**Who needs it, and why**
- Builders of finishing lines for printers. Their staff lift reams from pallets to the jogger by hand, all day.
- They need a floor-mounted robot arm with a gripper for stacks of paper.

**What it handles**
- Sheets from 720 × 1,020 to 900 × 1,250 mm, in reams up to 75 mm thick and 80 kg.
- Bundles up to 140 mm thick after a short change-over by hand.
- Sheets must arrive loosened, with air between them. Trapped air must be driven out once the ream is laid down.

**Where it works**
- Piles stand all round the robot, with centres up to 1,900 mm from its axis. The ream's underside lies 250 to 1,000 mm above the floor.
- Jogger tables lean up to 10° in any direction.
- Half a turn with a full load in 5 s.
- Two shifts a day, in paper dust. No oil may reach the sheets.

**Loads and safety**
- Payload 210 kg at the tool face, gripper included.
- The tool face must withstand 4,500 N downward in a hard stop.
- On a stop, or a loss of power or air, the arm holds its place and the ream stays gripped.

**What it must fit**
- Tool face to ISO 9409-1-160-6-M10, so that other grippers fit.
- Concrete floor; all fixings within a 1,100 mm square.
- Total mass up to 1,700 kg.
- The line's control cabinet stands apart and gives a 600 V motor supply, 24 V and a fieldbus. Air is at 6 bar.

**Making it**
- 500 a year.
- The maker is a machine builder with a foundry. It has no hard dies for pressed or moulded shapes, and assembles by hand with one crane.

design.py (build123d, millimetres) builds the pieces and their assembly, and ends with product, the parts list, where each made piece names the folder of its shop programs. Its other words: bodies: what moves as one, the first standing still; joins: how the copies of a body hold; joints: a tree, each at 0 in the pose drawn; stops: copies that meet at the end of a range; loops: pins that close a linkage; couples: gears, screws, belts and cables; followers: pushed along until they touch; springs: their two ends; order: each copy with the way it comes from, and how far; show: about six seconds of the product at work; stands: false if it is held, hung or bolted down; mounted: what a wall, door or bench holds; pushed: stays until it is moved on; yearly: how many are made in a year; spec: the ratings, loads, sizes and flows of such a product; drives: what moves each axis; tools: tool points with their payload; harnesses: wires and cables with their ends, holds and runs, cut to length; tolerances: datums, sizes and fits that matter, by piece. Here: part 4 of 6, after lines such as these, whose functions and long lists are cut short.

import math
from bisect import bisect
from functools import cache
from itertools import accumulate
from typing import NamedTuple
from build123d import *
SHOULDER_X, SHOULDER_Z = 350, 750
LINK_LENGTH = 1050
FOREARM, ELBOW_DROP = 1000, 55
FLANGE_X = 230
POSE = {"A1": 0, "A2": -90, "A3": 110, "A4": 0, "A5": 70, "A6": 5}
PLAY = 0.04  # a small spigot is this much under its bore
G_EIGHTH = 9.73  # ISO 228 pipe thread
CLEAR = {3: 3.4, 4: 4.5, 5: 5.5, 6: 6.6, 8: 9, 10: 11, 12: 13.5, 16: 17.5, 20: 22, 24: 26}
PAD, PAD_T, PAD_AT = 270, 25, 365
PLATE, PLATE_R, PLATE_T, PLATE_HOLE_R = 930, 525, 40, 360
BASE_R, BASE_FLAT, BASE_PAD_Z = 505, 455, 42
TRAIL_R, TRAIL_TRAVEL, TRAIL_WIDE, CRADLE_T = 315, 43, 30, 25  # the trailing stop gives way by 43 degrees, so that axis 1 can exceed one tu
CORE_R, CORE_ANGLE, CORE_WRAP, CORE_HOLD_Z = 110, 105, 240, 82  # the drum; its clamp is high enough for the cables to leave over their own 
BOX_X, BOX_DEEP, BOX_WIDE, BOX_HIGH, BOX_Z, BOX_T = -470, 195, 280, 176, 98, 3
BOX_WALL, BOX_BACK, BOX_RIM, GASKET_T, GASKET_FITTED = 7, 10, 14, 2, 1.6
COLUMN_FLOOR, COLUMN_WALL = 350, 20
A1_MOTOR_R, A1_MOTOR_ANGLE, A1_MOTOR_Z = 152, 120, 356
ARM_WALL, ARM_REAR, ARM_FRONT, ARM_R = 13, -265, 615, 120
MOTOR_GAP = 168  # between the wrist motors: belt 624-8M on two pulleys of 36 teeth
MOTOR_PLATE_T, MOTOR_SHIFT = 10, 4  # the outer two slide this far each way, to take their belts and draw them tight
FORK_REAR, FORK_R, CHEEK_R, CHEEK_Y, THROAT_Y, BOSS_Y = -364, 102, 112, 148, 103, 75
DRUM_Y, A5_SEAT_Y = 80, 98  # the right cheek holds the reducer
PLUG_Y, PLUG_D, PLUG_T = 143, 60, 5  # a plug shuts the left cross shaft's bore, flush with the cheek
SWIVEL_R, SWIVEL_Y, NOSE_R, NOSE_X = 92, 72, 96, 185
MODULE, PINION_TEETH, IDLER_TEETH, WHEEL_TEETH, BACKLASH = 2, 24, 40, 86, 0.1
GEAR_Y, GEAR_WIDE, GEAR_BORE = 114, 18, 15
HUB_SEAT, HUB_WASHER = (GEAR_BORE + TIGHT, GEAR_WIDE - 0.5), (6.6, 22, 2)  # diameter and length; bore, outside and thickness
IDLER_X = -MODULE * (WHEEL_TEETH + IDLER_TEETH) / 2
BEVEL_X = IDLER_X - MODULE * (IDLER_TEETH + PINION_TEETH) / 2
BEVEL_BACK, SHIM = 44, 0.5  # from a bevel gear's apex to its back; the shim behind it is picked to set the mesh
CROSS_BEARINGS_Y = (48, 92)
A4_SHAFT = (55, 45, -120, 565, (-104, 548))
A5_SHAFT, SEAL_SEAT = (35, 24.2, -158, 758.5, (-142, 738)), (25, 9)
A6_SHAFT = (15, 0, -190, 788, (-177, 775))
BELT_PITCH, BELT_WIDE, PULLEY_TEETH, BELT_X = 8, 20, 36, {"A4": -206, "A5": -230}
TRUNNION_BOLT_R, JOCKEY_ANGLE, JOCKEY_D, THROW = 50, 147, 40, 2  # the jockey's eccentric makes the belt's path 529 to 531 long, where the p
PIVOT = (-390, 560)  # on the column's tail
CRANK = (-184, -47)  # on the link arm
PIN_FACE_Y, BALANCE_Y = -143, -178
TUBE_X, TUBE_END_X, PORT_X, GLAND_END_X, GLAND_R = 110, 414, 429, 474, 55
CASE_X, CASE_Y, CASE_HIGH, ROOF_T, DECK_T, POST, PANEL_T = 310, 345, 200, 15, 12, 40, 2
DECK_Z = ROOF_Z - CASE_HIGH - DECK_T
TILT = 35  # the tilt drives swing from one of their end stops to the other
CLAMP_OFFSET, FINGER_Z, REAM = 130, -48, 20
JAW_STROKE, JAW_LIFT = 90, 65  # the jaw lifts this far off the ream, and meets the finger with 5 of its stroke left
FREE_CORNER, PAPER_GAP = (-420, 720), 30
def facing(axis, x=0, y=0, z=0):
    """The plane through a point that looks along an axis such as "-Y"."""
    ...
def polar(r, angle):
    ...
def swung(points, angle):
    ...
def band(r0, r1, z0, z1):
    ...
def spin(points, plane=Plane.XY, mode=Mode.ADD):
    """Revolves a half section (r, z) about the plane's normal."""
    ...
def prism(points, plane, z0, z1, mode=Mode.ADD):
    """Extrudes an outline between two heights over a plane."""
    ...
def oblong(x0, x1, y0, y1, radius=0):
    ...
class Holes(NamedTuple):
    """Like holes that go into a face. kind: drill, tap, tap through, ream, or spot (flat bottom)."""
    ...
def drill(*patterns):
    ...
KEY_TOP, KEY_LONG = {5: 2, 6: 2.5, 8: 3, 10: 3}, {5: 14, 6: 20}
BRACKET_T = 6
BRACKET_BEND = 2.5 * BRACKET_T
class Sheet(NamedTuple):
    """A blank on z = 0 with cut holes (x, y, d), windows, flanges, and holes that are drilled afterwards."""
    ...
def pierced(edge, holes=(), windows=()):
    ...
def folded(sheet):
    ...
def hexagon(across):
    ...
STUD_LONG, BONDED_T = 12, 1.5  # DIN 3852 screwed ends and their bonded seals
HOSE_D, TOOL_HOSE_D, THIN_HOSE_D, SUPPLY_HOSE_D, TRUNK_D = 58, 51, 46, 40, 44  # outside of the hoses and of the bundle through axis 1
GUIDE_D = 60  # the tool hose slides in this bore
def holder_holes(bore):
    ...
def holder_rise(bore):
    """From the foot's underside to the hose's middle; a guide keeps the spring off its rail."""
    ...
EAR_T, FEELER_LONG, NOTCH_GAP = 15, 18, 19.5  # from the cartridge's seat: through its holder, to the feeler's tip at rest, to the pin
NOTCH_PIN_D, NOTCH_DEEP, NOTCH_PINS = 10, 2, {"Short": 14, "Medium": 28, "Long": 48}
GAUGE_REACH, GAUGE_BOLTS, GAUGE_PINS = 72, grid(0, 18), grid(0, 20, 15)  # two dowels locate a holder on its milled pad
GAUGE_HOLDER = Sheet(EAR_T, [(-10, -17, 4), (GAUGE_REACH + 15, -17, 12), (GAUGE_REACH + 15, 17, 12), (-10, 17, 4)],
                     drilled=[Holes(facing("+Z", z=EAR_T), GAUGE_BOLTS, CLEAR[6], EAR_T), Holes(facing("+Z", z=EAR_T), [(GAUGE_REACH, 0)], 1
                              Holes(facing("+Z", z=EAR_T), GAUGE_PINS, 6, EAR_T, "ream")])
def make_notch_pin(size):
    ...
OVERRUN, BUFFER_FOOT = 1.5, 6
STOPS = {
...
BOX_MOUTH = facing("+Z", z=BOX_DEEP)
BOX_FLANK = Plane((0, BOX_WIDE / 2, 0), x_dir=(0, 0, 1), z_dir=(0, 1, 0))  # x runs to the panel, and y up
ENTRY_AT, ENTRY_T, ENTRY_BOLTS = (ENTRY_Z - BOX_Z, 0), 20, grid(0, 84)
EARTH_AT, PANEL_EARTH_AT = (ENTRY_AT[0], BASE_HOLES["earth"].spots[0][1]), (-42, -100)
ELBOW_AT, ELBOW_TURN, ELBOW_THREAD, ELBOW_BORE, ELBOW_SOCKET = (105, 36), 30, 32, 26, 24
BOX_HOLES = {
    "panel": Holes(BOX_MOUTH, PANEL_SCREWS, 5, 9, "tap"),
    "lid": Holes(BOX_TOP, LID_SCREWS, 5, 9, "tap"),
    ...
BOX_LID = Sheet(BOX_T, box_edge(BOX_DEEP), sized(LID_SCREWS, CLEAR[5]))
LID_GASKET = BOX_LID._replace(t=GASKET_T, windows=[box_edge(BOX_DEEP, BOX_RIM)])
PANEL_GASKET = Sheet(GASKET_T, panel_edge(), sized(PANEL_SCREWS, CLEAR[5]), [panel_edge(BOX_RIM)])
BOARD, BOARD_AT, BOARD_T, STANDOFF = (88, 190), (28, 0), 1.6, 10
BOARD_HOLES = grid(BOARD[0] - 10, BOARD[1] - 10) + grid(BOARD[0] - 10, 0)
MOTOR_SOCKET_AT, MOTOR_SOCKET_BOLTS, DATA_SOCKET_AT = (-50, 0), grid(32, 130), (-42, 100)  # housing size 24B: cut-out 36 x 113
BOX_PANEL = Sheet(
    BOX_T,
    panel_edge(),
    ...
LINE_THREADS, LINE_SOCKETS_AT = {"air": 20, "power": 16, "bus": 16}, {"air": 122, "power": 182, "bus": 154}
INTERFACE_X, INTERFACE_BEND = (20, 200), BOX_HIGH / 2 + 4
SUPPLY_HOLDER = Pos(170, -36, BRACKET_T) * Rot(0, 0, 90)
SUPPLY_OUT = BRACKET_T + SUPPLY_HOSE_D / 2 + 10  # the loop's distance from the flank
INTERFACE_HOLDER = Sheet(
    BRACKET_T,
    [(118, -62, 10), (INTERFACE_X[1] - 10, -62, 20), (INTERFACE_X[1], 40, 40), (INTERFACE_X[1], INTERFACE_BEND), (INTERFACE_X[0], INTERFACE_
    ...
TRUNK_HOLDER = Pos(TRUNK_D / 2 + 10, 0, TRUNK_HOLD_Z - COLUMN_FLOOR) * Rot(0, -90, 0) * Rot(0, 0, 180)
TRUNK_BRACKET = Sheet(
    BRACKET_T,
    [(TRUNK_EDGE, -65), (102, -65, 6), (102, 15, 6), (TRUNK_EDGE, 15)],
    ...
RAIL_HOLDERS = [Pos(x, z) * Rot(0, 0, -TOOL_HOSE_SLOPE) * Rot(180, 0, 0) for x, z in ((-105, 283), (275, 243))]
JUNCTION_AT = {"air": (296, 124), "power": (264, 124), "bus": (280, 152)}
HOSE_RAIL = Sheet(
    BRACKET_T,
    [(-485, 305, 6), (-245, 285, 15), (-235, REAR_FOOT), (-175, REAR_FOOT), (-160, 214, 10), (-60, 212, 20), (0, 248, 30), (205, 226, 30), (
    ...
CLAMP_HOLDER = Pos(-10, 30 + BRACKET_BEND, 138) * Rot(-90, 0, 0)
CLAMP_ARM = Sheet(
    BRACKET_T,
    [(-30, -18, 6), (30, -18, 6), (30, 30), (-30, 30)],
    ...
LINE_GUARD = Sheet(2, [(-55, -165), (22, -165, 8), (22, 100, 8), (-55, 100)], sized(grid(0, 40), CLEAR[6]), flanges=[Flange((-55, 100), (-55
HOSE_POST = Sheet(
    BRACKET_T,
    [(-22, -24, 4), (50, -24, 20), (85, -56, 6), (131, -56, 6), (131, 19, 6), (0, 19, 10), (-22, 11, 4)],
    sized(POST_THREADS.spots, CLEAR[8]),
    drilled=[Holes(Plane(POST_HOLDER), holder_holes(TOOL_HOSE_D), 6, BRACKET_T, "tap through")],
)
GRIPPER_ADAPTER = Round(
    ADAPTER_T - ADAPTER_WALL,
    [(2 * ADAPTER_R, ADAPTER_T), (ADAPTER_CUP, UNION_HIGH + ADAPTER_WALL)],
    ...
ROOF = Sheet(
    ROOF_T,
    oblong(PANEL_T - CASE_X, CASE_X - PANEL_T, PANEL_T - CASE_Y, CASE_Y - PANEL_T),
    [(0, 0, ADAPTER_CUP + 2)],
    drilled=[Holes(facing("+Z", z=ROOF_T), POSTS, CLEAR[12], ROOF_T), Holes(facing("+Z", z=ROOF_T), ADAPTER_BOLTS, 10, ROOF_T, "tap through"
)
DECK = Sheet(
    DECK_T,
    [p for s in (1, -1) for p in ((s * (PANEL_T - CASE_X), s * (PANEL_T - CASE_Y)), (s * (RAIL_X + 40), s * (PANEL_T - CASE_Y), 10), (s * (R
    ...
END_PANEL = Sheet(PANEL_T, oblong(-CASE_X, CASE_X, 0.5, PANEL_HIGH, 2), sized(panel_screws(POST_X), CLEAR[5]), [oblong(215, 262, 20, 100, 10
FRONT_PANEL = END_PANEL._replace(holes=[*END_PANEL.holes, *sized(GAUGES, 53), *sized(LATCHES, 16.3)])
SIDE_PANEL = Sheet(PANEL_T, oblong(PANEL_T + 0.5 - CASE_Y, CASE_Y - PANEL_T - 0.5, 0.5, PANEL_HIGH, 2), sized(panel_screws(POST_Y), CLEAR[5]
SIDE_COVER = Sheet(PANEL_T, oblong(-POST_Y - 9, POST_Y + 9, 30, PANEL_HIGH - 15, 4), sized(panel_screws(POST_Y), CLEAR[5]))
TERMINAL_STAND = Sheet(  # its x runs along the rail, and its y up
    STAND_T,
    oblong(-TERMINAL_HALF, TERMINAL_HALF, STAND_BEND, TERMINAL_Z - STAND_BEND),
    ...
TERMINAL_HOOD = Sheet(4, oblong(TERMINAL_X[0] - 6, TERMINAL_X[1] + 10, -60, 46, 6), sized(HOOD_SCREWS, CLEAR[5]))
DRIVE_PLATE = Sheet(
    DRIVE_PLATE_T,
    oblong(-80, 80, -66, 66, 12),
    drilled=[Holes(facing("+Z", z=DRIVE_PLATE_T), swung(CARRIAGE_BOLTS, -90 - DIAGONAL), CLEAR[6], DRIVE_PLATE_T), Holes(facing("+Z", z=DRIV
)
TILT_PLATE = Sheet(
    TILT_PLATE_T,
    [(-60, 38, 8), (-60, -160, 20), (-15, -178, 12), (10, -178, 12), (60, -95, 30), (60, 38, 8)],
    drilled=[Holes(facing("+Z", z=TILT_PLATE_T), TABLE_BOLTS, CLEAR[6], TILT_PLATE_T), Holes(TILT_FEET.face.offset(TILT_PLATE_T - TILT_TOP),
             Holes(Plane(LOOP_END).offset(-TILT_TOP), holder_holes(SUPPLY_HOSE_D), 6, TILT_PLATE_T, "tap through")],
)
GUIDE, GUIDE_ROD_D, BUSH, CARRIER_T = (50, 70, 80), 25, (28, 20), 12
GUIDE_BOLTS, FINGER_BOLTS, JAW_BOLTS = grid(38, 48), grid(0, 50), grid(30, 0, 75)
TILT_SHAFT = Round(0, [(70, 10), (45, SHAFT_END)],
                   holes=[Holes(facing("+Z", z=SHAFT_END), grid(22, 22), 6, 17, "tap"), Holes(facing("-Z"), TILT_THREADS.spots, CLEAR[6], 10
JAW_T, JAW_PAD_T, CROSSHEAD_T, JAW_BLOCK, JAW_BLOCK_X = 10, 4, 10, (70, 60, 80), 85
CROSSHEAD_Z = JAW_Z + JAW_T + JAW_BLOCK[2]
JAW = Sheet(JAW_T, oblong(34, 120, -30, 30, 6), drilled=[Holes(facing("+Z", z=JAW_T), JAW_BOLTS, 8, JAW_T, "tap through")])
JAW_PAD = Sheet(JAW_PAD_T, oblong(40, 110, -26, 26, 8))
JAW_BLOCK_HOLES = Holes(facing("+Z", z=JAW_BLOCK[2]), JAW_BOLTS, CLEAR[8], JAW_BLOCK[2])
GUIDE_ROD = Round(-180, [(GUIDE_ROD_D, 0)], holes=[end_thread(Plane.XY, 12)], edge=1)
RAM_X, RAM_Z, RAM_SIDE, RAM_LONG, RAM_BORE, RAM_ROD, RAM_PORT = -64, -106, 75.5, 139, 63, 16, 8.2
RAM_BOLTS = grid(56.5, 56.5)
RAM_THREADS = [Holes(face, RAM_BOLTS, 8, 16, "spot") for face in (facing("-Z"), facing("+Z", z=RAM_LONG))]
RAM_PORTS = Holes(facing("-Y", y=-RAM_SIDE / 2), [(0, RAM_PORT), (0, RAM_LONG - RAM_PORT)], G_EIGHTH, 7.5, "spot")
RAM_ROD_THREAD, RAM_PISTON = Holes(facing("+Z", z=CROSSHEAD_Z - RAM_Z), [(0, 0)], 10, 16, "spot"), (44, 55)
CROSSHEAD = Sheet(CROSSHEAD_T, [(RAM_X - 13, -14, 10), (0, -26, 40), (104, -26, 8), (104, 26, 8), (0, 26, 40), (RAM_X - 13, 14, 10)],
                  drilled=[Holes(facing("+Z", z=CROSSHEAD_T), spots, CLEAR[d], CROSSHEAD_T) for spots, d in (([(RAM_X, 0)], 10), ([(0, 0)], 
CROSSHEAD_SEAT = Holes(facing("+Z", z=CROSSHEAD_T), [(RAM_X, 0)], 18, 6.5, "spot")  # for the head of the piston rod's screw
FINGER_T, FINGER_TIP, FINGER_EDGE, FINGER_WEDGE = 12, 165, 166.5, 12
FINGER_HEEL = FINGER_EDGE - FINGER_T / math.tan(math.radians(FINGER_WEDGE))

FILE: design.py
FINGER = Sheet(FINGER_T, [(-GUIDE[0] / 2, -35, 3), (FINGER_TIP, -35, 25), (FINGER_TIP, 35, 25), (-GUIDE[0] / 2, 35, 3)], [(0, 0, GUIDE_ROD_D + 2)],
               drilled=[Holes(facing("+Z", z=FINGER_T), FINGER_BOLTS, CLEAR[8], FINGER_T)])
FOOT_TOP, FOOT_HIGH, FOOT_WIDE, FOOT_REAR = FINGER_Z - FINGER_T, 60, 80, RAM_X - 38
FOOT_T = RAM_Z - FOOT_TOP + FOOT_HIGH
FOOT_HOLES = [Holes(facing("+Z", z=FOOT_TOP), FINGER_BOLTS, CLEAR[8], FOOT_HIGH), Holes(facing("+Z", z=FOOT_TOP), [(0, 0)], GUIDE_ROD_D + 3, FOOT_HIGH),
              Holes(facing("+Z", RAM_X, 0, RAM_Z), RAM_BOLTS, CLEAR[8], FOOT_T)]
# For reams of 72 to 157 the finger changes places with this packer under the foot, so that the pile's top stays below feed slide and roller
FINGER_PACKER = FINGER._replace(edge=oblong(-GUIDE[0] / 2, GUIDE[0] / 2, -GUIDE[1] / 2, GUIDE[1] / 2, 3))


def make_jaw_block():
    with BuildPart() as block:
        with Locations((JAW_BLOCK_X, 0)):
            Box(*JAW_BLOCK, align=(Align.CENTER, Align.CENTER, Align.MIN))
        drill(JAW_BLOCK_HOLES)
    return block.part


def make_cylinder_foot():
    """It sinks the jaw's cylinder behind the pile's edge, below the finger."""
    with BuildPart() as foot:
        prism(oblong(FOOT_REAR, GUIDE[0] / 2, -FOOT_WIDE / 2, FOOT_WIDE / 2), Plane.XY, FOOT_TOP - FOOT_HIGH, FOOT_TOP)
        prism(oblong(FOOT_REAR, -GUIDE[0] / 2, -FOOT_WIDE, FOOT_WIDE), Plane.XY, RAM_Z, FOOT_TOP, Mode.SUBTRACT)
        drill(*FOOT_HOLES)
    return foot.part


def make_jaw_cylinder():
    cap, half, top = 2 * RAM_PORT, RAM_SIDE / 2, RAM_PISTON[1] + JAW_LIFT + 0.2
    with BuildPart() as cylinder:
        for z0, z1, side in ((0, cap, half), (cap, RAM_LONG - cap, half - 0.3), (RAM_LONG - cap, RAM_LONG, half)):
            prism(oblong(-side, side, -side, side, 6.5), Plane.XY, z0, z1)
        for turn in (0, 90, 180):  # grooves for switches
            prism(swung(oblong(half - 4.5, half, -2.6, 2.6), turn), Plane.XY, cap, RAM_LONG - cap, Mode.SUBTRACT)
        spin(band(0, RAM_BORE / 2, top - JAW_STROKE - RAM_PISTON[1] + RAM_PISTON[0], top), mode=Mode.SUBTRACT)
        spin(band(0, (RAM_ROD + PLAY) / 2, top, RAM_LONG), mode=Mode.SUBTRACT)
        drill(*RAM_THREADS, RAM_PORTS)
    return cylinder.part


def make_jaw_piston():
    with BuildPart() as piston:
        spin(band(0, RAM_BORE / 2 - PLAY, *RAM_PISTON))
        spin(band(0, RAM_ROD / 2, RAM_PISTON[1], CROSSHEAD_Z - RAM_Z))
        drill(RAM_ROD_THREAD)
    return piston.part


FITTING_HIGH = 18


def make_air_fitting():
    with BuildPart() as union:
        spin(band(2, G_EIGHTH / 2, -6, 0))
        extrude(pierced(hexagon(13), [(0, 0, 4)]), 5, dir=(0, 0, 1))
        spin(band(3, 6, 5, FITTING_HIGH))
    return union.part


def make_finger():
    """Its flat underside slides on the pile, and the ramp on top lifts the ream's corner onto the land under the jaw."""
    with BuildPart() as finger:
        add(folded(FINGER))
        prism([(FINGER_EDGE, 0), (FINGER_EDGE, FINGER_T), (FINGER_HEEL, FINGER_T)], Plane.XZ, -40, 40, Mode.SUBTRACT)
    return finger.part


def make_ream(span):
    """The ream that hangs by two corners, span apart along x at z = 0, and sags between them."""
    (run, drop), (inward, up) = polar(FINGER_TIP - PAPER_GAP + 5, TILT), polar(REAM, 90 - TILT)
    x, (u, v) = span / 2, FREE_CORNER
    sag = drop + (x - run) * math.tan(math.radians(TILT / 2))
    with BuildPart() as ream:
        with BuildSketch(Plane.XZ):
            with BuildLine():
                for dx, dz, middle in ((0, 0, 0), (inward, up, REAM)):
                    ThreePointArc((run + dx - x, dz - drop), (0, middle - sag), (x - run - dx, dz - drop))
                for s in (1, -1):
                    Polyline((s * (x - run), -drop), (s * x, 0), (s * (x - inward), up), (s * (x - run - inward), up - drop))
            make_face()
        extrude(amount=v, both=True)
        prism([(x, 0), (-u, -v), (-x, 0), (u, v)], Plane.XY, -sag - 1, REAM, Mode.INTERSECT)
    return ream.part


# ================================================================ the turned and folded pieces by name
def make_cable_drum():
    return folded(CABLE_DRUM)


def make_stop_keeper():
    return folded(STOP_KEEPER)


def make_gauge_holder():
    return folded(GAUGE_HOLDER)


def make_short_notch_pin():
    return make_notch_pin("Short")


def make_medium_notch_pin():
    return make_notch_pin("Medium")


def make_long_notch_pin():
    return make_notch_pin("Long")


def make_belt_cover():
    return folded(BELT_COVER)


def make_belt_cover_gasket():
    return folded(BELT_GASKET)


def make_motor_plate():
    return folded(MOTOR_PLATE)


def make_lid_gasket():
    return folded(LID_GASKET)


def make_panel_gasket():
    return folded(PANEL_GASKET)


def make_box_lid():
    return folded(BOX_LID)


def make_box_panel():
    return folded(BOX_PANEL)


def make_interface_holder():
    return folded(INTERFACE_HOLDER)


def make_trunk_bracket():
    return folded(TRUNK_BRACKET)


def make_hose_rail():
    return folded(HOSE_RAIL)


def make_clamp_arm():
    return folded(CLAMP_ARM)


def make_rating_plate():
    return folded(RATING_PLATE)


def make_line_guard():
    return folded(LINE_GUARD)


def make_hose_post():
    return folded(HOSE_POST)


def make_cross_shaft():
    return make_round(CROSS_SHAFT)


def make_trunnion():
    return make_round(TRUNNION)


def make_idler_pin():
    return make_round(IDLER_PIN)


def make_shaft_cap():
    return make_round(SHAFT_CAP)


def make_cheek_plug():
    return make_round(CHEEK_PLUG)


def make_left_wrist_cover():
    return make_round(LEFT_COVER)


def make_right_wrist_cover():
    return make_round(RIGHT_COVER)


def make_filler_cap():
    return make_round(FILLER_CAP)


def make_tool_flange():
    return make_round(TOOL_FLANGE)


def make_a4_drive_tube():
    return make_long_shaft(A4_SHAFT)


def make_a5_drive_tube():
    return make_long_shaft(A5_SHAFT)


def make_a6_drive_shaft():
    return make_long_shaft(A6_SHAFT)


def make_gear_cap():
    return make_round(GEAR_CAP)


def make_spur_pinion():
    return make_spur_gear(PINION_TEETH)


def make_idler_gear():
    return make_spur_gear(IDLER_TEETH)


def make_spur_wheel():
    return make_spur_gear(WHEEL_TEETH)


def make_jockey_roller():
    return make_round(JOCKEY)


def make_balancer_pin():
    return make_round(BALANCE_PIN)


def make_pin_washer():
    return make_round(PIN_WASHER)


def make_cylinder_tube():
    return make_round(CYLINDER_TUBE)


def make_cylinder_cap():
    return make_round(CYLINDER_CAP)


def make_cylinder_gland():
    return make_round(CYLINDER_GLAND)


def make_piston():
    return make_round(PISTON)


def make_piston_rod():
    return make_round(PISTON_ROD)


def make_oil_pipe():
    return make_round(OIL_PIPE)


def make_gripper_adapter():
    return make_round(GRIPPER_ADAPTER)


def make_gripper_roof():
    return folded(ROOF)


def make_gripper_deck():
    return folded(DECK)


def make_front_panel():
    return folded(FRONT_PANEL)


def make_rear_panel():
    return folded(END_PANEL)


def make_side_panel():
    return folded(SIDE_PANEL)


def make_side_cover():
    return folded(SIDE_COVER)


def make_drive_plate():
    return folded(DRIVE_PLATE)


def make_terminal_stand():
    return folded(TERMINAL_STAND)


def make_terminal_hood():
    return folded(TERMINAL_HOOD)


def make_tilt_plate():
    return folded(TILT_PLATE)


def make_tilt_shaft():
    return make_round(TILT_SHAFT)


def make_guide_rod():
    return make_round(GUIDE_ROD)


def make_crosshead():
    with BuildPart() as crosshead:
        add(folded(CROSSHEAD))
        drill(CROSSHEAD_SEAT)
    return crosshead.part


def make_upper_jaw():
    return folded(JAW)


def make_jaw_pad():
    return folded(JAW_PAD)


def make_finger_packer():
    return folded(FINGER_PACKER)


# ================================================================ frames of the links
ROBOT = Pos(0, 0, PAD_T + PLATE_T) * Rot(0, 0, 180)
COLUMN = ROBOT * Rot(0, 0, -POSE["A1"])
LINK = COLUMN * Pos(SHOULDER_X, 0, SHOULDER_Z) * Rot(0, POSE["A2"] + 90, 0)
ARM = LINK * Pos(0, 0, LINK_LENGTH) * Rot(0, POSE["A3"] - 90, 0)
FORK = ARM * Pos(FOREARM, 0, -ELBOW_DROP) * Rot(POSE["A4"], 0, 0)
SWIVEL = FORK * Rot(0, POSE["A5"], 0)
TOOL = SWIVEL * Pos(FLANGE_X, 0, 0) * Rot(0, -90, 0) * Rot(0, 0, 180 - POSE["A6"])
SHAFTS = ARM * facing("+X", z=-ELBOW_DROP).location
BALANCE_SLOPE = math.degrees(math.atan2(SHOULDER_Z + CRANK[1] - PIVOT[1], SHOULDER_X + CRANK[0] - PIVOT[0]))
BALANCE = COLUMN * Pos(PIVOT[0], BALANCE_Y, PIVOT[1]) * Rot(0, -BALANCE_SLOPE, 0) * facing("+X").location
BOX = ROBOT * facing("-X", BOX_X, 0, BOX_Z).location
PANEL = ROBOT * facing("+X", BOX_X - BOX_DEEP - GASKET_FITTED - BOX_T, 0, BOX_Z).location
RAIL = ARM * facing("-Y", y=RAIL_Y).location
DECK_TOP = TOOL * Pos(0, 0, DECK_Z + DECK_T)
FLIP = Rot(180, 0, 0)
GEARS = {
    "A1": ROBOT * BASE_SEAT.face.location,
    "A2": COLUMN * COLUMN_SEATS["A2 reducer"].face.location,
    "A3": ARM * ARM_SEATS["A3 reducer"].face.location,
    "A4": ARM * ARM_SEATS["A4 reducer"].face.location,
    "A5": FORK * facing("+Y", y=-A5_SEAT_Y).location,
    "A6": SWIVEL * SWIVEL_SEATS["nose"].face.location,
}
# size, place, the ways its power and resolver sockets are swivelled
MOTORS = {
    "A1": (LARGE, COLUMN * COLUMN_SEATS["A1 motor"].face.location * FLIP, (180, 180)),
    "A2": (LARGE, COLUMN * COLUMN_SEATS["A2 motor"].face.location * FLIP * Rot(0, 0, 180), (-70, -70)),
    "A3": (LARGE, ARM * ARM_SEATS["A3 motor"].face.location * FLIP * Rot(0, 0, 180), (-90, -90)),
    **{axis: (SMALL, ARM * facing("+X", ARM_REAR, 0, z).location * Rot(0, 0, -90), (-20 if axis == "A5" else -45, 0)) for axis, z in WRIST_MOTORS.items()},
}

# ================================================================ copies, joins and order of assembly
# Cap screws are of class 12.9. All threads but the covers' are set in thread locker, pressed hubs and rings in retaining compound.
PLACES, BODIES, JOINS, ORDER, NAMED = {}, {"base": []}, [], [], {}


def spot(frame, x=0, y=0, z=0):
    return [round(v, 4) for v in (frame * Pos(x, y, z)).position]


def way(frame, x=0, y=0, z=1):
    return [round(v, 6) for v in (frame * Pos(x, y, z)).position - frame.position]


def copy(piece, body, place):
    PLACES.setdefault(piece, []).append(place)
    name = f"{piece}-{len(PLACES[piece])}"
    BODIES.setdefault(body, []).append(name)
    return name


def place_of(name):
    piece, _, number = name.rpartition("-")
    return PLACES[piece][int(number) - 1]

def put(steps, piece, body, place, toward=(0, 0, 1), travel=60, on=(), how="press", path=()):
    """Fits one copy, which comes from a direction of its own frame, and joins it to the copies in on."""
    name = copy(piece, body, place)
    steps.append({"put": [name], "path": [way(place, *move) for move in path]} if path else {"put": [name], "from": way(place, *toward), "travel": travel})
    JOINS.extend([name, other, how] for other in on)
    return name


def put_group(steps, name, group, toward, travel):
    steps += [{"group": name, "steps": group}, {"put": [f"@{name}"], "from": toward, "travel": travel}]


def put_all(steps, piece, body, places, travel=60, then=()):
    names = [copy(piece, body, place) for place in places]
    steps.append({"put": names, "path": [way(places[0], *move) for move in [(0, 0, travel), *then]]} if then else {"put": names, "from": way(places[0]), "travel": travel})
    return names


def screw(steps, body, d, length, frame, spots, lift=0, travel=0, then=()):
    put_all(steps, f"Screw M{d}x{length}", body, [frame * Pos(x, y, lift) for x, y in spots], travel or length + 1, then)


def screw_round(steps, body, d, length, frame, spots, lift):
    """Screws round a neck, each brought in from the side."""
    for x, y in spots:
        screw(steps, body, d, length, frame, [(x, y)], lift, then=[(x / 2, y / 2, 0)])


def screw_into(steps, body, length, frame, holes, grip):
    screw(steps, body, holes.d, length, frame * holes.face.location, holes.spots, grip)


def bearing(steps, kind, inner_body, outer_body, place, toward=(0, 0, 1), travel=60, shaft=None, seat=None):
    rings = [copy(f"Bearing {kind} inner", inner_body, place), copy(f"Bearing {kind} outer", outer_body, place)]
    steps.append({"put": rings, "from": way(place, *toward), "travel": travel})
    JOINS.extend([ring, other, "press"] for ring, other in zip(rings, (shaft, seat)) if other)
    return rings


def key(steps, body, frame, d, wide, z, path=(), bonded=()):
    """A key that is plugged in out of sight is bonded into its seat with retaining compound."""
    return put(steps, f"Key {wide}x{wide}", body, frame * facing("+X", d / 2 + KEY_TOP[wide] - wide, 0, z).location, travel=10, on=bonded, how="glue", path=path)


def holder(steps, name, body, place, bore=HOSE_D, screw_length=20, kind="Hose holder"):
    NAMED[name] = (put(steps, f"{kind} {bore}", body, place, travel=15), place * Pos(0, 0, holder_rise(bore)))
    screw(steps, body, 6, screw_length, place, holder_holes(bore), 10)


def reducer(steps, axis, case_body, output_body, input_body=None, turn=0, toward=1):
    """Fits a reducer and screws its case down; turn is its output's angle."""
    g, place = REDUCERS[axis], GEARS[axis]
    parts = [
        copy(f"{axis} reducer case", case_body, place),
        copy(f"{axis} reducer output", output_body, place * Rot(0, 0, turn)),
        *([copy(f"{axis} reducer input", input_body, place)] if input_body else []),
        copy(f"{axis} reducer seal", case_body, place * Pos(0, 0, g.front) * FLIP),
        *[copy(f"{axis} main bearing", case_body, place * Pos(0, 0, z)) for z in races(g)[3]],
    ]
    steps.append({"put": parts, "from": way(place, z=toward), "travel": 1000 if axis == "A4" else 320})
    if axis != "A4":
        case_screws(steps, axis, case_body)


def case_screws(steps, axis, body):
    g = REDUCERS[axis]
    length = {"A1": 60, "A2": 45, "A3": 45, "A4": 35, "A5": 25, "A6": 20}[axis]
    spots = [p for p in g.case_bolts if p not in CRADLE_BOLTS]
    (screw_round if axis == "A4" else screw)(steps, body, g.case_screw, length, GEARS[axis] * (FLIP if g.flange < 0 else Pos()), spots, g.grip)


def motor(steps, axis, body, rotor_body, key_turn=0, travel=300):
    m, place, swivels = MOTORS[axis]
    size = "Large" if m is LARGE else "Small"
    names = {part: copy(f"{size} motor {part}", body, place) for part in ("housing", "stator", "brake", "resolver")}
    names["rotor"] = copy(f"{size} motor rotor", rotor_body, place * Rot(0, 0, key_turn))
    for end, z in (("front", -22), ("rear", 38 - m.long)):
        names[end] = copy(f"{size} motor bearing", body, place * Pos(0, 0, z))
    for use, foot, swivel in zip(("power", "signal"), m.sockets, swivels):
        names[use] = copy(f"{size} motor socket", body, place * facing("+X", *foot).location * Rot(0, 0, swivel))
    steps.append({"put": list(names.values()), "from": way(place, z=-1), "travel": travel})
    NAMED[axis] = names


def motor_screws(steps, axis, body):
    m, place, _ = MOTORS[axis]
    screw(steps, body, m.screw, 35 if m is LARGE else 20 if axis in BELT_X else 30, place * FLIP, m.bolts, m.flange)


def main_motor(steps, axis, body, key_turn, travel=360):
    """The input gear is drawn onto the motor on the bench, and goes into the reducer with it."""
    unit, rotor, place = [], f"{axis} rotor", GEARS[axis] * Pos(*A1_INPUT) if axis == "A1" else GEARS[axis]
    motor(unit, axis, body, rotor, key_turn)
    gear = put(unit, f"{axis} reducer input", rotor, place, tuple(draw_screw_seat(axis).z_dir), on=[NAMED[axis]["rotor"]])
    screw(unit, rotor, 12, MOTOR_GEARS[axis][2], place * draw_screw_seat(axis).location, [(0, 0)], travel=260)
    if axis == "A3":
        bearing(unit, "6806", rotor, "link arm", place * Pos(0, 0, PILOT_Z), shaft=gear, seat="A3 reducer output-1")
    put_group(steps, f"{axis} motor", unit, way(MOTORS[axis][1], z=-1), travel)
    motor_screws(steps, axis, body)


def dowel(steps, axis, body, turn=0, casting=None):
    """The pin between a reducer's output and what it turns, set in the one that is there first."""
    g = REDUCERS[axis]
    place = GEARS[axis] * Rot(0, 0, turn) * Pos(*g.pin_at, g.out_z - g.pin[1] / 2)
    put(steps, "Dowel {}x{}".format(*g.pin), body, place, (0, 0, -1 if casting else 1), 25, [casting or f"{axis} reducer output-1"])


def pinned_reducer(steps, axis, case_body, output_body, turn=0):
    """A reducer whose dowel is pressed in on the bench, where an anvil reaches the output's back."""
    unit = []
    reducer(unit, axis, case_body, output_body, turn=turn)
    screws = unit.pop()
    dowel(unit, axis, output_body, turn)
    put_group(steps, f"{axis} reducer", unit, way(GEARS[axis]), 320)
    steps.append(screws)


def buffers(steps, axis, body, frame):
    for holes in map(STOPS[axis].flank, (1, -1)):
        put(steps, f"{axis} buffer", body, frame * holes.face.location, travel=20)
        screw(steps, body, 8, 20, frame * holes.face.location, holes.spots, BUFFER_FOOT, STOPS[axis].long + 16)


def notch_pin(steps, body, piece, holes):
    size = next(size for size, long in NOTCH_PINS.items() if long == holes.depth)
    put(steps, f"{size} notch pin", body, place_of(piece) * holes.face.location, travel=15, on=[piece])


def gauge_holder(steps, body, casting, holes):
    frame = place_of(casting)
    for x, y in GAUGE_PINS:
        put(steps, "Dowel 6x24", body, frame * holes.face.location * Pos(x, y, -10), travel=15, on=[casting])
    place = place_of(put(steps, "Gauge holder", body, frame * holes.face.location, travel=20))
    screw_into(steps, body, 25, frame, holes, EAR_T)
    fitting(steps, "Gauge cartridge", body, place, GAUGE_HOLDER.drilled[1])


def earth_stud(steps, name, body, face, sheet=None):
    """A set screw in a casting, or a stud clinched in a sheet, with two nuts for a lead's lug; the metal under them is bare."""
    if sheet:
        put(steps, "Earth stud", body, face * Pos(0, 0, -BOX_T), (0, 0, -1), on=[sheet])
    else:
        put(steps, "Earth screw", body, face * Pos(0, 0, EARTH_HIGH), travel=36)
    NAMED[f"{name} earth"] = (steps[-1]["put"][0], face)
    for z in (0, EARTH_LUG_Z + 1):
        put(steps, "Earth nut", body, face * Pos(0, 0, z), travel=20)


def fitting(steps, piece, body, frame, holes):
    put_all(steps, piece, body, [frame * p for p in holes.places()], 20)


def install_robot(steps):
    """The robot is built and wired on trestles, and then set on its floor plate."""
    pads, robot = put_all(steps, "Floor pad", "base", [Rot(0, 0, a - 45) * Pos(PAD_AT, PAD_AT) for a in CORNERS]), []
    put_all(steps, "Floor anchor", "base", [place_of(pad) * Pos(x, y, PAD_T) for pad in pads for x, y in ANCHORS])
    plate = put(steps, "Floor plate", "base", ROBOT * Pos(0, 0, -PLATE_T), on=pads, how="weld")  # fillet welds
    for x, y in BASE_PINS:
        put(steps, "Dowel 20x50", "base", ROBOT * Pos(x, y, -25), on=[plate])
    for stage in (build_turntable, build_connector_box, build_column, build_arm, build_wrist_drive, build_counterbalance, build_hose_holders, close_base):
        stage(robot)
    put_group(steps, "robot", robot, [0, 0, 1], 40)
    for piece, z, lift in (("Washer M24", BASE_PAD_Z - 2, 10), ("Bolt M24x80", BASE_PAD_Z + 2, 90)):
        for x, y in BASE_BOLTS:
            put(steps, piece, "base", ROBOT * Pos(x, y, z), path=[(0, 0, lift), (x / 2, y / 2, 0)])


def build_turntable(steps):
    """The output's screws and the cable drum go in from below."""
    g, under, cradle, column = REDUCERS["A1"], ROBOT * Pos(0, 0, CRADLE_Z), [], []
    put(steps, "Base", "base", ROBOT)
    reducer(steps, "A1", "base", "column")
    dowel(steps, "A1", "column")
    stop = under * Pos(0, 0, CRADLE_T - TRACK_DEEP - TONGUE_DEEP)
    notch_pin(cradle, "base", put(cradle, "Stop cradle", "base", under), CRADLE_HOLES[1])
    put(cradle, "Trailing stop", "trailing stop", stop)
    put(cradle, "Stop keeper", "trailing stop", stop * FLIP)
    screw_into(cradle, "trailing stop", 55, stop, TRAIL_THREADS, STOP_KEEPER.t)
    put_group(steps, "trailing stop", cradle, [0, 0, 1], 100)
    for x, y in A1_PINS:
        put(steps, "Dowel 20x80", "base", under * Pos(x, y, CRADLE_T - 80), travel=90, on=["Base-1"])
    screw(steps, "base", 16, 80, under, CRADLE_BOLTS, CRADLE_T)
    notch_pin(column, "column", put(column, "Rotating column", "column", COLUMN), COLUMN_HOLES["notch"])
    for axis in ("A1", "A2"):
        buffers(column, axis, "column", COLUMN)
    put_group(steps, "column", column, [0, 0, 1], 100)
    screw(steps, "column", 16, 130, GEARS["A1"] * Pos(0, 0, g.out_z) * FLIP, COLUMN_HOLES["bolts"].spots, g.out_grip, 350)
    drum, web = [], COLUMN * Rot(0, 0, CORE_ANGLE) * facing("-X", CORE_R).location
    put(drum, "Cable drum", "column", web)
    holder(drum, "drum", "column", web * CORE_HOLDER, TRUNK_D, 16)
    put_group(steps, "cable drum", drum, [0, 0, -1], 200)
    screw_into(steps, "column", 20, GEARS["A1"], CORE_THREADS, BRACKET_T)
    holder(steps, "loop", "base", ROBOT * LOOP_HOLDER, TRUNK_D)


def close_base(steps):
    put(steps, "Cable tray", "base", ROBOT * BASE_HOLES["tray"].face.location, travel=30)
    screw_into(steps, "base", 16, ROBOT, BASE_HOLES["tray"], TRAY_T)
    (left, right), half = (ROBOT * Rot(0, 0, turn) for turn in (0, 180)), []
    put(half, "Cable guard", "base", left)
    for place in (left, right):
        put(half, "Guard strap", "base", place, (-1, 0, 0), 20)
    for face in SEAM_SCREWS:
        screw(half, "base", 6, 12, left * face.location, [(0, 0)])
    put_group(steps, "left guard", half, way(left, 0, 1, 0), 450)
    put(steps, "Cable guard", "base", right, (0, 1, 0), 450)
    for length, frame, faces in ((16, ROBOT, GUARD_SCREWS), (12, right, SEAM_SCREWS)):
        for face in faces:
            screw(steps, "base", 6, length, frame * face.location, [(0, 0)])


def bulkhead(steps, name, piece, body, place, wall):
    NAMED[name] = put(steps, piece, body, place, (0, 0, -1), 20)
    put(steps, "Union nut" if piece == "Air bulkhead" else "Bulkhead nut", body, place * Pos(0, 0, wall), travel=16)


LINE_SOCKETS = {"air": "Air bulkhead", "power": "Power bulkhead", "bus": "Bus bulkhead"}
EARTH_LUG_Z, EARTH_HIGH = 5.2, 14  # the lug lies between two nuts


def build_connector_box(steps):
    box, panel, entry = [], [], BOX * Pos(*ENTRY_AT, BOX_BACK)
    casting = put(box, "Connector box", "base", BOX)
    NAMED["box"] = (put(box, "Cable entry", "base", entry), entry * Pos(0, 0, ENTRY_T / 2) * Rot(0, 90, 0))
    screw(box, "base", 6, 30, entry, ENTRY_BOLTS, ENTRY_T)
    for piece, face in (("Lid gasket", BOX_TOP), ("Panel gasket", BOX_MOUTH)):
        put(box, piece, "base", BOX * face.location, on=[casting], how="glue")
    flank, interface = BOX * BOX_FLANK.location, []
    elbow = flank * Pos(*ELBOW_AT) * Rot(0, 0, ELBOW_TURN)
    NAMED["box elbow"] = (put(box, "Hose elbow", "base", elbow, travel=20), elbow * Pos(-SUPPLY_OUT - ELBOW_SOCKET / 2, 0, SUPPLY_OUT))
    put(box, "Elbow nut", "base", elbow * Pos(0, 0, -BOX_WALL) * FLIP, travel=16)
    put(interface, "Interface holder", "base", flank)
    for line, x in LINE_SOCKETS_AT.items():
        bulkhead(interface, f"base {line}", LINE_SOCKETS[line], "base", flank * facing("-Y", x, INTERFACE_BEND + BRACKET_BEND, SUPPLY_OUT + 6).location, BRACKET_T)
    holder(interface, "interface", "base", flank * SUPPLY_HOLDER, SUPPLY_HOSE_D, 16)
    put_group(box, "interface", interface, way(flank, 0, 0, 1), 80)
    screw_into(box, "base", 20, BOX, BOX_HOLES["interface"], BRACKET_T)
    put_group(steps, "connector box", box, way(BOX), 60)
    screw(steps, "base", 8, 25, BOX, BOX_HOLES["base"].spots, BOX_BACK, then=[(BOX_RIM, 0, 0), (0, 0, BOX_DEEP)])
    earth_stud(steps, "base", "base", BOX * Pos(*EARTH_AT, BOX_BACK))
    sheet, nut_holes = put(panel, "Box panel", "base", PANEL), BOX_PANEL.drilled[0]
    JOINS.extend([nut, sheet, "press"] for nut in put_all(panel, "Clinch nut M5", "base", [PANEL * place * FLIP for place in nut_holes.places(-BOX_T)], 5))
    earth_stud(panel, "panel", "base", PANEL * Pos(*PANEL_EARTH_AT, BOX_T), sheet)
    put(panel, "Motor connector", "base", PANEL * Pos(*MOTOR_SOCKET_AT), (0, 0, -1))
    screw_into(panel, "base", 12, PANEL, nut_holes._replace(d=5), 5)
    bulkhead(panel, "data", "Data socket", "base", PANEL * Pos(*DATA_SOCKET_AT), BOX_T)
    board = PANEL * Pos(*BOARD_AT, BOX_T + STANDOFF)
    put_all(panel, "Standoff", "base", [board * Pos(x, y, -STANDOFF) for x, y in BOARD_HOLES])
    put(panel, "Resolver board", "base", board)
    screw(panel, "base", 3, 6, board, BOARD_HOLES, BOARD_T)
    put_group(steps, "connector panel", panel, way(BOX), 80)
    screw_into(steps, "base", 12, BOX, BOX_HOLES["panel"], GASKET_FITTED + BOX_T)


def build_column(steps):
    for name, piece in (("A1 oil", "Oil plug"), ("A2 oil", "Oil plug"), ("cartridge", "Gauge cartridge")):
        fitting(steps, piece, "column", COLUMN, COLUMN_HOLES[name])
    put(steps, "Rating plate", "column", COLUMN * RATING_PAD.location, travel=20)
    screw_into(steps, "column", 6, COLUMN, COLUMN_HOLES["rating plate"], RATING_PLATE.t)
    main_motor(steps, "A1", "column", A1_MOTOR_ANGLE + 90, 700)
    bracket = []
    put(bracket, "Trunk bracket", "column", COLUMN * Pos(0, 0, COLUMN_FLOOR))
    holder(bracket, "column", "column", COLUMN * Pos(0, 0, COLUMN_FLOOR) * TRUNK_HOLDER, TRUNK_D, 16)
    put_group(steps, "trunk bracket", bracket, [0, 0, 1], 700)
    screw_into(steps, "column", 20, COLUMN, COLUMN_HOLES["trunk bracket"], BRACKET_T)
    for name, place in zip(("disc left", "disc front"), DISC_HOLDERS):
        holder(steps, name, "column", COLUMN * place)
    pinned_reducer(steps, "A2", "column", "link arm")
    main_motor(steps, "A2", "column", 180)
    put(steps, "Link arm", "link arm", LINK, (0, -1, 0), 500)
    screw(steps, "link arm", 16, 60, LINK * LINK_HOLES["hub"].face.location, LINK_HOLES["hub"].spots, -1)
    put(steps, "Large bung", "link arm", LINK * CORE_HOLE.location, travel=20, on=["Link arm-1"])
    fitting(steps, "Gauge cartridge", "link arm", LINK, LINK_HOLES["cartridge"])
    notch_pin(steps, "link arm", "Link arm-1", LINK_HOLES["notch"])
    earth_stud(steps, "link", "link arm", LINK * LINK_HOLES["earth"].face.location)


def build_arm(steps):
    arm = []
    housing = put(arm, "Arm housing", "arm", ARM)
    for side, hand in (("+Y", 1), ("-Y", -1)):
        for x, z in ARM_VENTS:
            put(arm, "Small bung", "arm", ARM * facing(side, x, hand * VENT_PLUG_Y[x], z).location, travel=14, on=[housing])
    pinned_reducer(arm, "A3", "arm", "link arm", POSE["A3"] - 90)
    buffers(arm, "A3", "arm", ARM)
    fitting(arm, "Gauge cartridge", "arm", ARM, ARM_HOLES["cartridge"])
    put_group(steps, "arm", arm, way(ARM, 0, 1, 0), 200)
    screw(steps, "link arm", 16, 55, LINK * LINK_HOLES["head"].face.location, LINK_HOLES["head"].spots, -2)
    main_motor(steps, "A3", "arm", 180)


def cross_shaft(steps, body, frame, housing, sealed=True):
    """A cross shaft with its keys and two bearings, pushed into its bore and held by a circlip."""
    group = []
    shaft = put(group, "Cross shaft", body, frame)
    if sealed:
        put(group, "Cross shaft seal", "fork", frame * Pos(0, 0, CROSS_BEARINGS_Y[1] - 1) * FLIP, (0, 0, -1), on=[housing])
    for z, side in zip(CROSS_BEARINGS_Y, (-1, 1)):
        bearing(group, "6004", body, "fork", frame * Pos(0, 0, z), (0, 0, side), shaft=shaft, seat=housing)
    put(group, "Shim", body, frame * Pos(0, 0, BEVEL_BACK), (0, 0, -1))
    for seat in CROSS_SHAFT.keys:
        key(group, body, frame, *seat)
    put_group(steps, f"{body} shaft", group, way(frame), 140)
    put(steps, "Circlip 42", "fork", frame * Pos(0, 0, CROSS_BEARINGS_Y[1] + 12.05), on=[housing], how="snap")
    return shaft


def sealed_cover(steps, piece, o_ring, body, frame, holes):
    cover, place = [], frame * holes.face.location
    put(cover, piece, body, place)
    put(cover, o_ring, body, place * Pos(0, 0, -3.7), (0, 0, -1))
    put_group(steps, piece.lower(), cover, way(place), 40)
    screw_into(steps, body, 12, frame, holes, 4)


def idler(steps, piece, body, frame, path):
    """A wheel with its bearing goes in through the cheek's bore, and along the cheek to its pin."""
    group = []
    wheel = put(group, piece, body, frame * Pos(0, 0, GEAR_Y) * Rot(0, 0, 180 / IDLER_TEETH))
    race, _ = bearing(group, "6202", "fork", body, frame * Pos(0, 0, IDLER_Y), seat=wheel)
    steps += [{"group": body, "steps": group}, {"put": [f"@{body}"], "path": [way(frame, *path, 0), way(frame, 0, 0, 60)]}]
    return race


def drawn_on(steps, piece, body, place, shaft):
    """A hub that is drawn on by the thread in its shaft's end."""
    put(steps, piece, body, place, on=[shaft])
    put(steps, "Hub washer", body, place * Pos(0, 0, GEAR_WIDE), travel=30)
    screw(steps, body, 6, 16, place, [(0, 0)], GEAR_WIDE + HUB_WASHER[2], 35)


def build_swivel(steps):
    housing, unit, apex, back = put(steps, "Swivel housing", "swivel", SWIVEL), [], SWIVEL * facing("+X").location, (0, 0, -1)
    for name in ("oil 1", "oil 2"):
        fitting(steps, "Oil plug", "swivel", SWIVEL, SWIVEL_HOLES[name])
    dowel(steps, "A5", "swivel", POSE["A5"], housing)
    notch_pin(steps, "swivel", housing, SWIVEL_HOLES["notch"])
    put(steps, "Dowel 10x24", "swivel", SWIVEL * SWIVEL_HOLES["torque pin"].places(-11)[0], on=[housing])
    reducer(unit, "A6", "swivel", "gripper", "A6 input", POSE["A6"])
    screws = unit.pop()
    dowel(unit, "A6", "gripper", POSE["A6"])
    bearing(unit, "6304", "A6 input", "swivel", apex * Pos(0, 0, BEVEL_BACK + 2), back, shaft="A6 reducer input-1", seat=housing)
    put(unit, "Shim", "A6 input", apex * Pos(0, 0, BEVEL_BACK), back)
    key(unit, "A6 input", apex, *CROSS_SHAFT.keys[0])
    NAMED["A6 input bevel"] = put(unit, "Small bevel gear", "A6 input", apex, back, on=["A6 reducer input-1"])
    put_group(steps, "A6 reducer", unit, way(GEARS["A6"]), 200)
    steps.append(screws)
    flange = GEARS["A6"] * Pos(0, 0, REDUCERS["A6"].out_z) * Rot(0, 0, POSE["A6"])
    notch_pin(steps, "gripper", put(steps, "Tool flange", "gripper", flange), TOOL_FLANGE.holes[-1])
    screw(steps, "gripper", 8, 25, flange, REDUCERS["A6"].out_bolts, 13)
    left = FORK * cheek("left", y=0).location
    race, _ = bearing(steps, "6912", "fork", "swivel", left * Pos(0, 0, SWIVEL_Y - 22), seat=housing)
    JOINS.append([race, "Trunnion-1", "glue"])  # the trunnion slides in with retaining compound, so no press loads the balls
    put(steps, "Swivel seal", "swivel", left * Pos(0, 0, SWIVEL_Y - 0.5) * FLIP, back, on=[housing])


def build_drive_shafts(steps, apex):
    """The middle tube and the inner shaft, put together on the press."""
    inner, hub, ahead = [], [], (0, 0, -1)
    tube = put(steps, "A5 drive tube", "A5 shaft", SHAFTS)
    bearing(steps, "6807", "A5 shaft", "A4 shaft", SHAFTS * Pos(0, 0, A4_SHAFT[3] + 5), travel=200, shaft=tube, seat="A4 reducer input-1")
    for seat in shaft_keys(A5_SHAFT):
        key(steps, "A5 shaft", SHAFTS, *seat, bonded=[tube])
    shaft = put(inner, "A6 drive shaft", "A6 shaft", SHAFTS)
    _, steady = bearing(inner, "6802", "A6 shaft", "A5 shaft", SHAFTS * Pos(0, 0, STEADY_X), ahead, 500, shaft)
    JOINS.append([steady, tube, "glue"])  # retaining compound fills the play in the drawn bore
    key(inner, "A6 shaft", SHAFTS, *shaft_keys(A6_SHAFT)[0], bonded=[shaft])
    put_group(steps, "inner shaft", inner, way(SHAFTS), 1000)
    put(steps, "Inner shaft seal", "A5 shaft", SHAFTS * Pos(0, 0, A5_SHAFT[3] - SEAL_SEAT[1]), on=[tube])
    gear = put(hub, "Hollow bevel gear", "A5 shaft", apex, on=[tube])
    put(hub, "Bevel hub O-ring", "A5 shaft", apex * Pos(0, 0, sum(HUB_GROOVE[2:]) / 2))
    put_group(steps, "hollow bevel", hub, way(apex, *ahead), 80)
    bearing(steps, "6010", "A5 shaft", "fork", apex * Pos(0, 0, BEVEL_X - TUBE_BEARING_X), travel=1000, shaft=gear, seat="Wrist fork-1")
    bearing(steps, "6902", "A6 shaft", "A5 shaft", SHAFTS * Pos(0, 0, A5_SHAFT[3]), shaft=shaft, seat=gear)
    put(steps, "Shim", "A6 shaft", apex * Pos(0, 0, BEVEL_BACK), ahead)
    key(steps, "A6 shaft", SHAFTS, *shaft_keys(A6_SHAFT)[1], [(0, 0, 4), (60, 0, 0)])
    NAMED["A6 shaft bevel"] = put(steps, "Small bevel gear", "A6 shaft", apex, ahead, on=[shaft])


def build_wrist(steps):
    fork = put(steps, "Wrist fork", "fork", FORK)
    dowel(steps, "A4", "fork", casting=fork)
    for name in ("buffer 1", "buffer 2"):
        fitting(steps, "Wrist buffer", "fork", FORK, FORK_HOLES[name])
    # The right bevel is pressed on through the empty left bore.
    frames = {side: FORK * cheek(side, BEVEL_X, 0).location for side in SIDES}
    shafts = {"A5": cross_shaft(steps, "A5 pinion", frames["right"], fork, sealed=False)}
    put(steps, "Large bevel gear", "A5 pinion", frames["right"], on=[shafts["A5"]], path=[(0, 0, -34), (-240, 0, 0)])
    shafts["A6"] = cross_shaft(steps, "A6 pinion", frames["left"], fork)
    put(steps, "Slip bevel gear", "A6 pinion", frames["left"], path=[(0, 0, -30), (-240, 0, 0)])
    put(steps, "Set screw M6x10", "A6 pinion", frames["left"] * BEVEL_THREAD.places(SEAT_D / 2 - 5)[0], travel=240)

    swivel = []
    build_swivel(swivel)
    put_group(steps, "swivel", swivel, way(SWIVEL, 1, 0, 0), 250)
    g = REDUCERS["A5"]
    reducer(steps, "A5", "fork", "swivel", "A5 wheel", POSE["A5"], -1)
    screw(steps, "swivel", 10, 80, GEARS["A5"] * Rot(0, 0, POSE["A5"]) * Pos(0, 0, g.out_z) * FLIP, g.out_bolts, g.out_grip)
    pin = FORK * cheek("right", IDLER_X, 0).location
    race = idler(steps, "Idler gear", "A5 idler", pin, (74, 0))
    JOINS.append([put(steps, "Idler pin", "fork", pin, on=[fork]), race, "glue"])  # it slides through the ring, with retaining compound
    key(steps, "A5 wheel", FORK * cheek("right", y=0).location, *CROSS_SHAFT.keys[1], [(0, 0, 4), (60, 0, 0)])
    trunnion, left, wheel = [], FORK * cheek("left", y=0).location, SWIVEL * cheek("left", y=0).location
    centre_shaft = cross_shaft(trunnion, "A6 wheel", wheel, put(trunnion, "Trunnion", "fork", left))
    NAMED["A6 wheel bevel"] = put(trunnion, "Small bevel gear", "A6 wheel", wheel, (0, 0, -1), on=[centre_shaft])
    put_group(steps, "trunnion", trunnion, way(left), 150)
    jockey_bolt, *bolts = FORK_HOLES["left flange"].spots
    screw(steps, "fork", 6, 25, left, bolts, ECCENTRIC.start)
    drawn_on(steps, "Spur pinion", "A5 pinion", frames["right"] * Pos(0, 0, GEAR_Y), shafts["A5"])
    drawn_on(steps, "Spur wheel", "A5 wheel", FORK * cheek("right", 0, GEAR_Y).location, "A5 reducer input-1")
    # The belt is laid on the large pulley, and the small one enters it slack.
    drawn_on(steps, "Large wrist pulley", "A6 wheel", wheel * Pos(0, 0, GEAR_Y), centre_shaft)
    steps.append({"put": [copy("Wrist belt", "fork", left * Pos(0, 0, GEAR_Y + GEAR_WIDE / 2))], "in_place": "threaded"})
    drawn_on(steps, "Small wrist pulley", "A6 pinion", frames["left"] * Pos(0, 0, GEAR_Y), shafts["A6"])
    jockey, axle = [], left * Rot(0, 0, JOCKEY_ANGLE) * Pos(TRUNNION_BOLT_R - THROW)
    roller = put(jockey, "Jockey roller", "jockey", axle * Pos(0, 0, GEAR_Y))
    race, _ = bearing(jockey, "6202", "fork", "jockey", axle * Pos(0, 0, IDLER_Y), seat=roller)
    put(jockey, "Jockey eccentric", "fork", axle, (0, 0, -1), on=[race])
    put_group(steps, "jockey", jockey, way(left), 60)
    screw(steps, "fork", 6, 50, left, [jockey_bolt], ECCENTRIC.end)
    put(steps, "Cheek plug", "fork", frames["left"] * Pos(0, 0, PLUG_Y), on=[fork])
    put(steps, "Shaft cap", "fork", frames["right"] * Pos(0, 0, CHEEK_Y), on=[fork])
    for side in SIDES:
        sealed_cover(steps, f"{side.capitalize()} wrist cover", f"{side.capitalize()} cover O-ring", "fork", FORK, FORK_HOLES[f"{side} cover"])
    for name in ("filler", "drain"):
        fitting(steps, "Oil plug", "fork", FORK, FORK_HOLES[name])
    fitting(steps, "Gauge cartridge", "fork", FORK, FORK_HOLES["cartridge"])
    sealed_cover(steps, "Gear cap", "Gear cap O-ring", "fork", place_of("Right wrist cover-1"), GEAR_CAP_THREADS)
    gauge_holder(steps, "swivel", "Swivel housing-1", SWIVEL_HOLES["gauge holder"])

    apex, tube = FORK * facing("-X", BEVEL_X).location, []
    build_drive_shafts(tube, apex)
    put_group(steps, "drive shafts", tube, way(apex), 220)
    put(steps, "Circlip 80", "fork", apex * Pos(0, 0, BEVEL_X - TUBE_BEARING_X + 16.05), travel=1000, on=[fork], how="snap")
    put(steps, "Tube seal", "fork", apex * Pos(0, 0, BEVEL_X - TUBE_BEARING_X + 30) * FLIP, (0, 0, -1), 1000, [fork])
    g = REDUCERS["A4"]
    reducer(steps, "A4", "arm", "fork", "A4 shaft", toward=-1)
    screw(steps, "fork", 10, 90, GEARS["A4"] * Pos(0, 0, g.out_z) * FLIP, g.out_bolts, g.out_grip)
    tube = []
    outer = put(tube, "A4 drive tube", "A4 shaft", SHAFTS)
    for seat in shaft_keys(A4_SHAFT):
        key(tube, "A4 shaft", SHAFTS, *seat, bonded=[outer])
    put_group(steps, "outer tube", tube, way(apex), 800)

def tighten_belts(steps):
    """Each jack bolt pushes its plate out until the span, plucked through the window, rings at 140 Hz: 250 N a strand."""
    jack, bar, head = [], ARM * JACK_FACE.location, MOTOR_GAP + MOTOR_PLATE.edge[0][0] - JACK_LONG / 2 - 4
    put(jack, "Jack bar", "arm", bar)
    for k, holes in enumerate(JACK_HOLES[1:], 1):
        bolt, end = [], bar * holes.face.location
        put(bolt, "Bolt M6x30", "arm", end * Pos(0, 0, head) * Rot(0, 0, 30))
        put(bolt, "Jack nut", "arm", end * Rot(0, 0, 30), (0, 0, -1), 25)
        put_group(jack, f"jack bolt {k}", bolt, way(end), 25)
    put_group(steps, "jack bar", jack, way(ARM, 0, -1, 0), 30)
    screw_into(steps, "arm", 30, ARM, ARM_HOLES["jack bar"], JACK_SIDE)
    for axis, face in BELT_WINDOWS.items():
        for x, y in PAD_BOLTS:
            screw(steps, "arm", 8, 25, ARM * MOTOR_PADS[axis].location, [(x, y)], MOTOR_PLATE_T, then=[(0, 2 * y, 0)])
        put(steps, "Belt cover gasket", "arm", ARM * face.location, travel=12)
        put(steps, "Belt cover", "arm", ARM * face.offset(GASKET_FITTED).location, travel=12)
        screw_into(steps, "arm", 12, ARM, ARM_HOLES[f"{axis} window"], GASKET_FITTED + BELT_COVER_T)


def build_wrist_drive(steps):
    """The pulleys are drawn in while the arm is open at both ends. As the wrist's tubes slide in, each pulley is turned through its window onto the key."""
    back, pulleys, wrist = (0, 0, -1), [], []
    outer = put(pulleys, "A4 tube pulley", "A4 shaft", SHAFTS)
    for k in (1, 0):
        bearing(steps, "6914", "A4 shaft", "arm", SHAFTS * Pos(0, 0, OUTER_BEARINGS_X + 16 * k), back, 200, outer, "Arm housing-1")
        bearing(pulleys, "6910", "A5 shaft", "A4 shaft", SHAFTS * Pos(0, 0, INNER_BEARINGS_X + 12 * k), back, 60, "A5 tube pulley-1", outer)
    put(steps, "Circlip 100", "arm", SHAFTS * Pos(0, 0, OUTER_BEARINGS_X - 0.05) * FLIP, travel=200, on=["Arm housing-1"], how="snap")
    put(pulleys, "Circlip 72", "A4 shaft", SHAFTS * Pos(0, 0, INNER_BEARINGS_X - 0.05) * FLIP, on=[outer], how="snap")
    put(pulleys, "A5 tube pulley", "A5 shaft", SHAFTS, back, 130)
    put_group(steps, "tube pulleys", pulleys, way(SHAFTS, z=-1), 200)
    build_wrist(wrist)
    put_group(steps, "wrist", wrist, way(SHAFTS), 900)
    case_screws(steps, "A4", "arm")
    notch_pin(steps, "fork", "Wrist fork-1", FORK_HOLES["notch"])
    gauge_holder(steps, "arm", "Arm housing-1", ARM_HOLES["gauge holder"])

    for (axis, x), turn in zip(BELT_X.items(), (180, 0)):
        # The belt is hung on the tube's pulley and held open through its window; the motor enters it slid inward.
        steps.append({"put": [copy("Arm belt", "arm", SHAFTS * Pos(0, 0, x) * Rot(0, 0, turn))], "in_place": "threaded"})
        unit, middle = [], Pos(0, 0, MOTOR_PLATE_T / 2)
        put(unit, "Motor plate", "arm", ARM * MOTOR_PADS[axis].location * middle * Rot(0, turn, 0) * middle.inverse())
        motor(unit, axis, "arm", f"{axis} rotor", 90)
        motor_screws(unit, axis, "arm")
        hub = place_of(put(unit, "Motor pulley", f"{axis} rotor", ARM * facing("+X", x, 0, WRIST_MOTORS[axis]).location, travel=80))
        put(unit, "Set screw M6x10", f"{axis} rotor", hub * MOTOR_PULLEY.holes[0].face.location, travel=14)
        inward = way(SHAFTS * Rot(0, 0, turn), 1 - MOTOR_SHIFT, 0, 0)
        steps += [{"group": f"{axis} motor", "steps": unit}, {"put": [f"@{axis} motor"], "path": [inward, way(SHAFTS, z=-120)]}]
    tighten_belts(steps)
    unit = []
    motor(unit, "A6", "arm", "A6 shaft", 270)
    put(unit, "Shaft coupling", "A6 shaft", SHAFTS * Pos(0, 0, ARM_REAR) * Rot(0, 0, 180), on=[NAMED["A6"]["rotor"]])
    put_group(steps, "A6 motor", unit, way(SHAFTS, z=-1), 120)
    motor_screws(steps, "A6", "arm")
    sealed_cover(steps, "Filler cap", "Filler O-ring", "arm", ARM, ARM_HOLES["filler"])


def sealed_port(steps, piece, d, face):
    put(steps, f"Bonded seal M{d}", "cylinder", face, travel=20)
    put(steps, piece, "cylinder", face * Pos(0, 0, BONDED_T), travel=20)


def build_counterbalance(steps):
    """It is pinned on without pressure, and then filled through the gauge's valve."""
    pins = [put(steps, "Balancer pin", body, frame * seat.face.location, travel=80, on=[casting])
            for body, frame, seat, casting in (("column", COLUMN, COLUMN_SEATS["pivot"], "Rotating column-1"), ("link arm", LINK, LINK_SEATS["crank"], "Link arm-1"))]
    unit, rod, gland, back = [], [], [], (0, 0, -1)
    put(unit, "Cylinder tube", "cylinder", BALANCE)
    put(rod, "Piston rod", "rod", BALANCE)
    put(rod, "Piston", "rod", BALANCE, back)
    put(rod, "Piston seal", "rod", BALANCE * Pos(0, 0, PISTON.grooves[0][2]), back, on=["Piston-1"])
    put_group(unit, "piston", rod, way(BALANCE), 300)
    put(gland, "Cylinder gland", "cylinder", BALANCE)
    o_ring, cup, wiper, _ = CYLINDER_GLAND.grooves
    put(gland, "Gland O-ring", "cylinder", BALANCE * Pos(0, 0, sum(o_ring[2:]) / 2), back)
    put(gland, "Rod seal", "cylinder", BALANCE * Pos(0, 0, cup[3]) * FLIP, back)
    put(gland, "Rod wiper", "cylinder", BALANCE * Pos(0, 0, wiper[2]))
    put_group(unit, "gland", gland, way(BALANCE), 170)
    put(unit, "Cylinder cap", "cylinder", BALANCE, back)
    for side in ("+X", "-X"):
        pipe = BALANCE * facing(side, z=PORT_X).location
        branch = []
        put(branch, "Oil pipe", "cylinder", pipe)
        put(branch, "Sealing nut", "cylinder", pipe * Pos(0, 0, PIPE_SEAT - 0.5), back)
        put_group(unit, f"oil pipe {side}", branch, way(pipe), 60)
        sealed_port(unit, "Accumulator", 18, pipe * OIL_PIPE.holes[2].face.location)
    sealed_port(unit, "Pressure gauge", 14, BALANCE * CYLINDER_GLAND.holes[-1].places(-0.5)[0])
    for body, pin, pin_body, z, turn in (("cylinder", pins[0], "column", 0, -90), ("rod", pins[1], "link arm", round(BALANCE_LONG), 90)):
        place = BALANCE * facing("+Y", z=z).location * Rot(0, 0, turn)
        eye = put(unit, "Cylinder eye", body, place, (-1, 0, 0))
        bearing(unit, "22210", pin_body, body, place * Pos(0, 0, -EYE_HALF), shaft=pin, seat=eye)
        put(unit, "Circlip 90", body, place * Pos(0, 0, EYE_HALF + 0.05), on=[eye], how="snap")
    put_group(steps, "counterbalance", unit, way(COLUMN, 0, -1, 0), 300)
    for pin, body in zip(pins, ("column", "link arm")):
        end = place_of(pin) * Pos(0, 0, BALANCE_PIN.end)
        put(steps, "Pin washer", body, end)
        screw(steps, body, 12, 25, end, [(0, 0)], PIN_WASHER.end)


def build_hose_holders(steps):
    holder(steps, "elbow", "arm", ARM * ARM_HOLDERS[0], THIN_HOSE_D)
    holder(steps, "motors", "arm", ARM * ARM_HOLDERS[1], THIN_HOSE_D)
    put(steps, "Hose rail", "arm", RAIL, (0, 1, 0))
    for name in ("rail 1", "rail 2"):
        screw_into(steps, "arm", 16, ARM, ARM_HOLES[name], BRACKET_T)
    holder(steps, "rear guide", "arm", RAIL * RAIL_HOLDERS[0], GUIDE_D, 16, "Spring holder")
    holder(steps, "front guide", "arm", RAIL * RAIL_HOLDERS[1], GUIDE_D, 16)
    for line, at in JUNCTION_AT.items():
        bulkhead(steps, f"arm {line}", LINE_SOCKETS[line], "arm", RAIL * Pos(*at), BRACKET_T)
    bracket = ARM * ARM_SEATS["clamp arm"].face.location
    put(steps, "Clamp arm", "arm", bracket)
    screw_into(steps, "arm", 16, ARM, ARM_HOLES["clamp arm"], BRACKET_T)
    holder(steps, "hose start", "arm", bracket * CLAMP_HOLDER, TOOL_HOSE_D, 16, "Spring holder")
    put(steps, "Line guard", "arm", ARM * ARM_SEATS["line guard"].face.location)
    screw_into(steps, "arm", 12, ARM, ARM_HOLES["line guard"], LINE_GUARD.t)
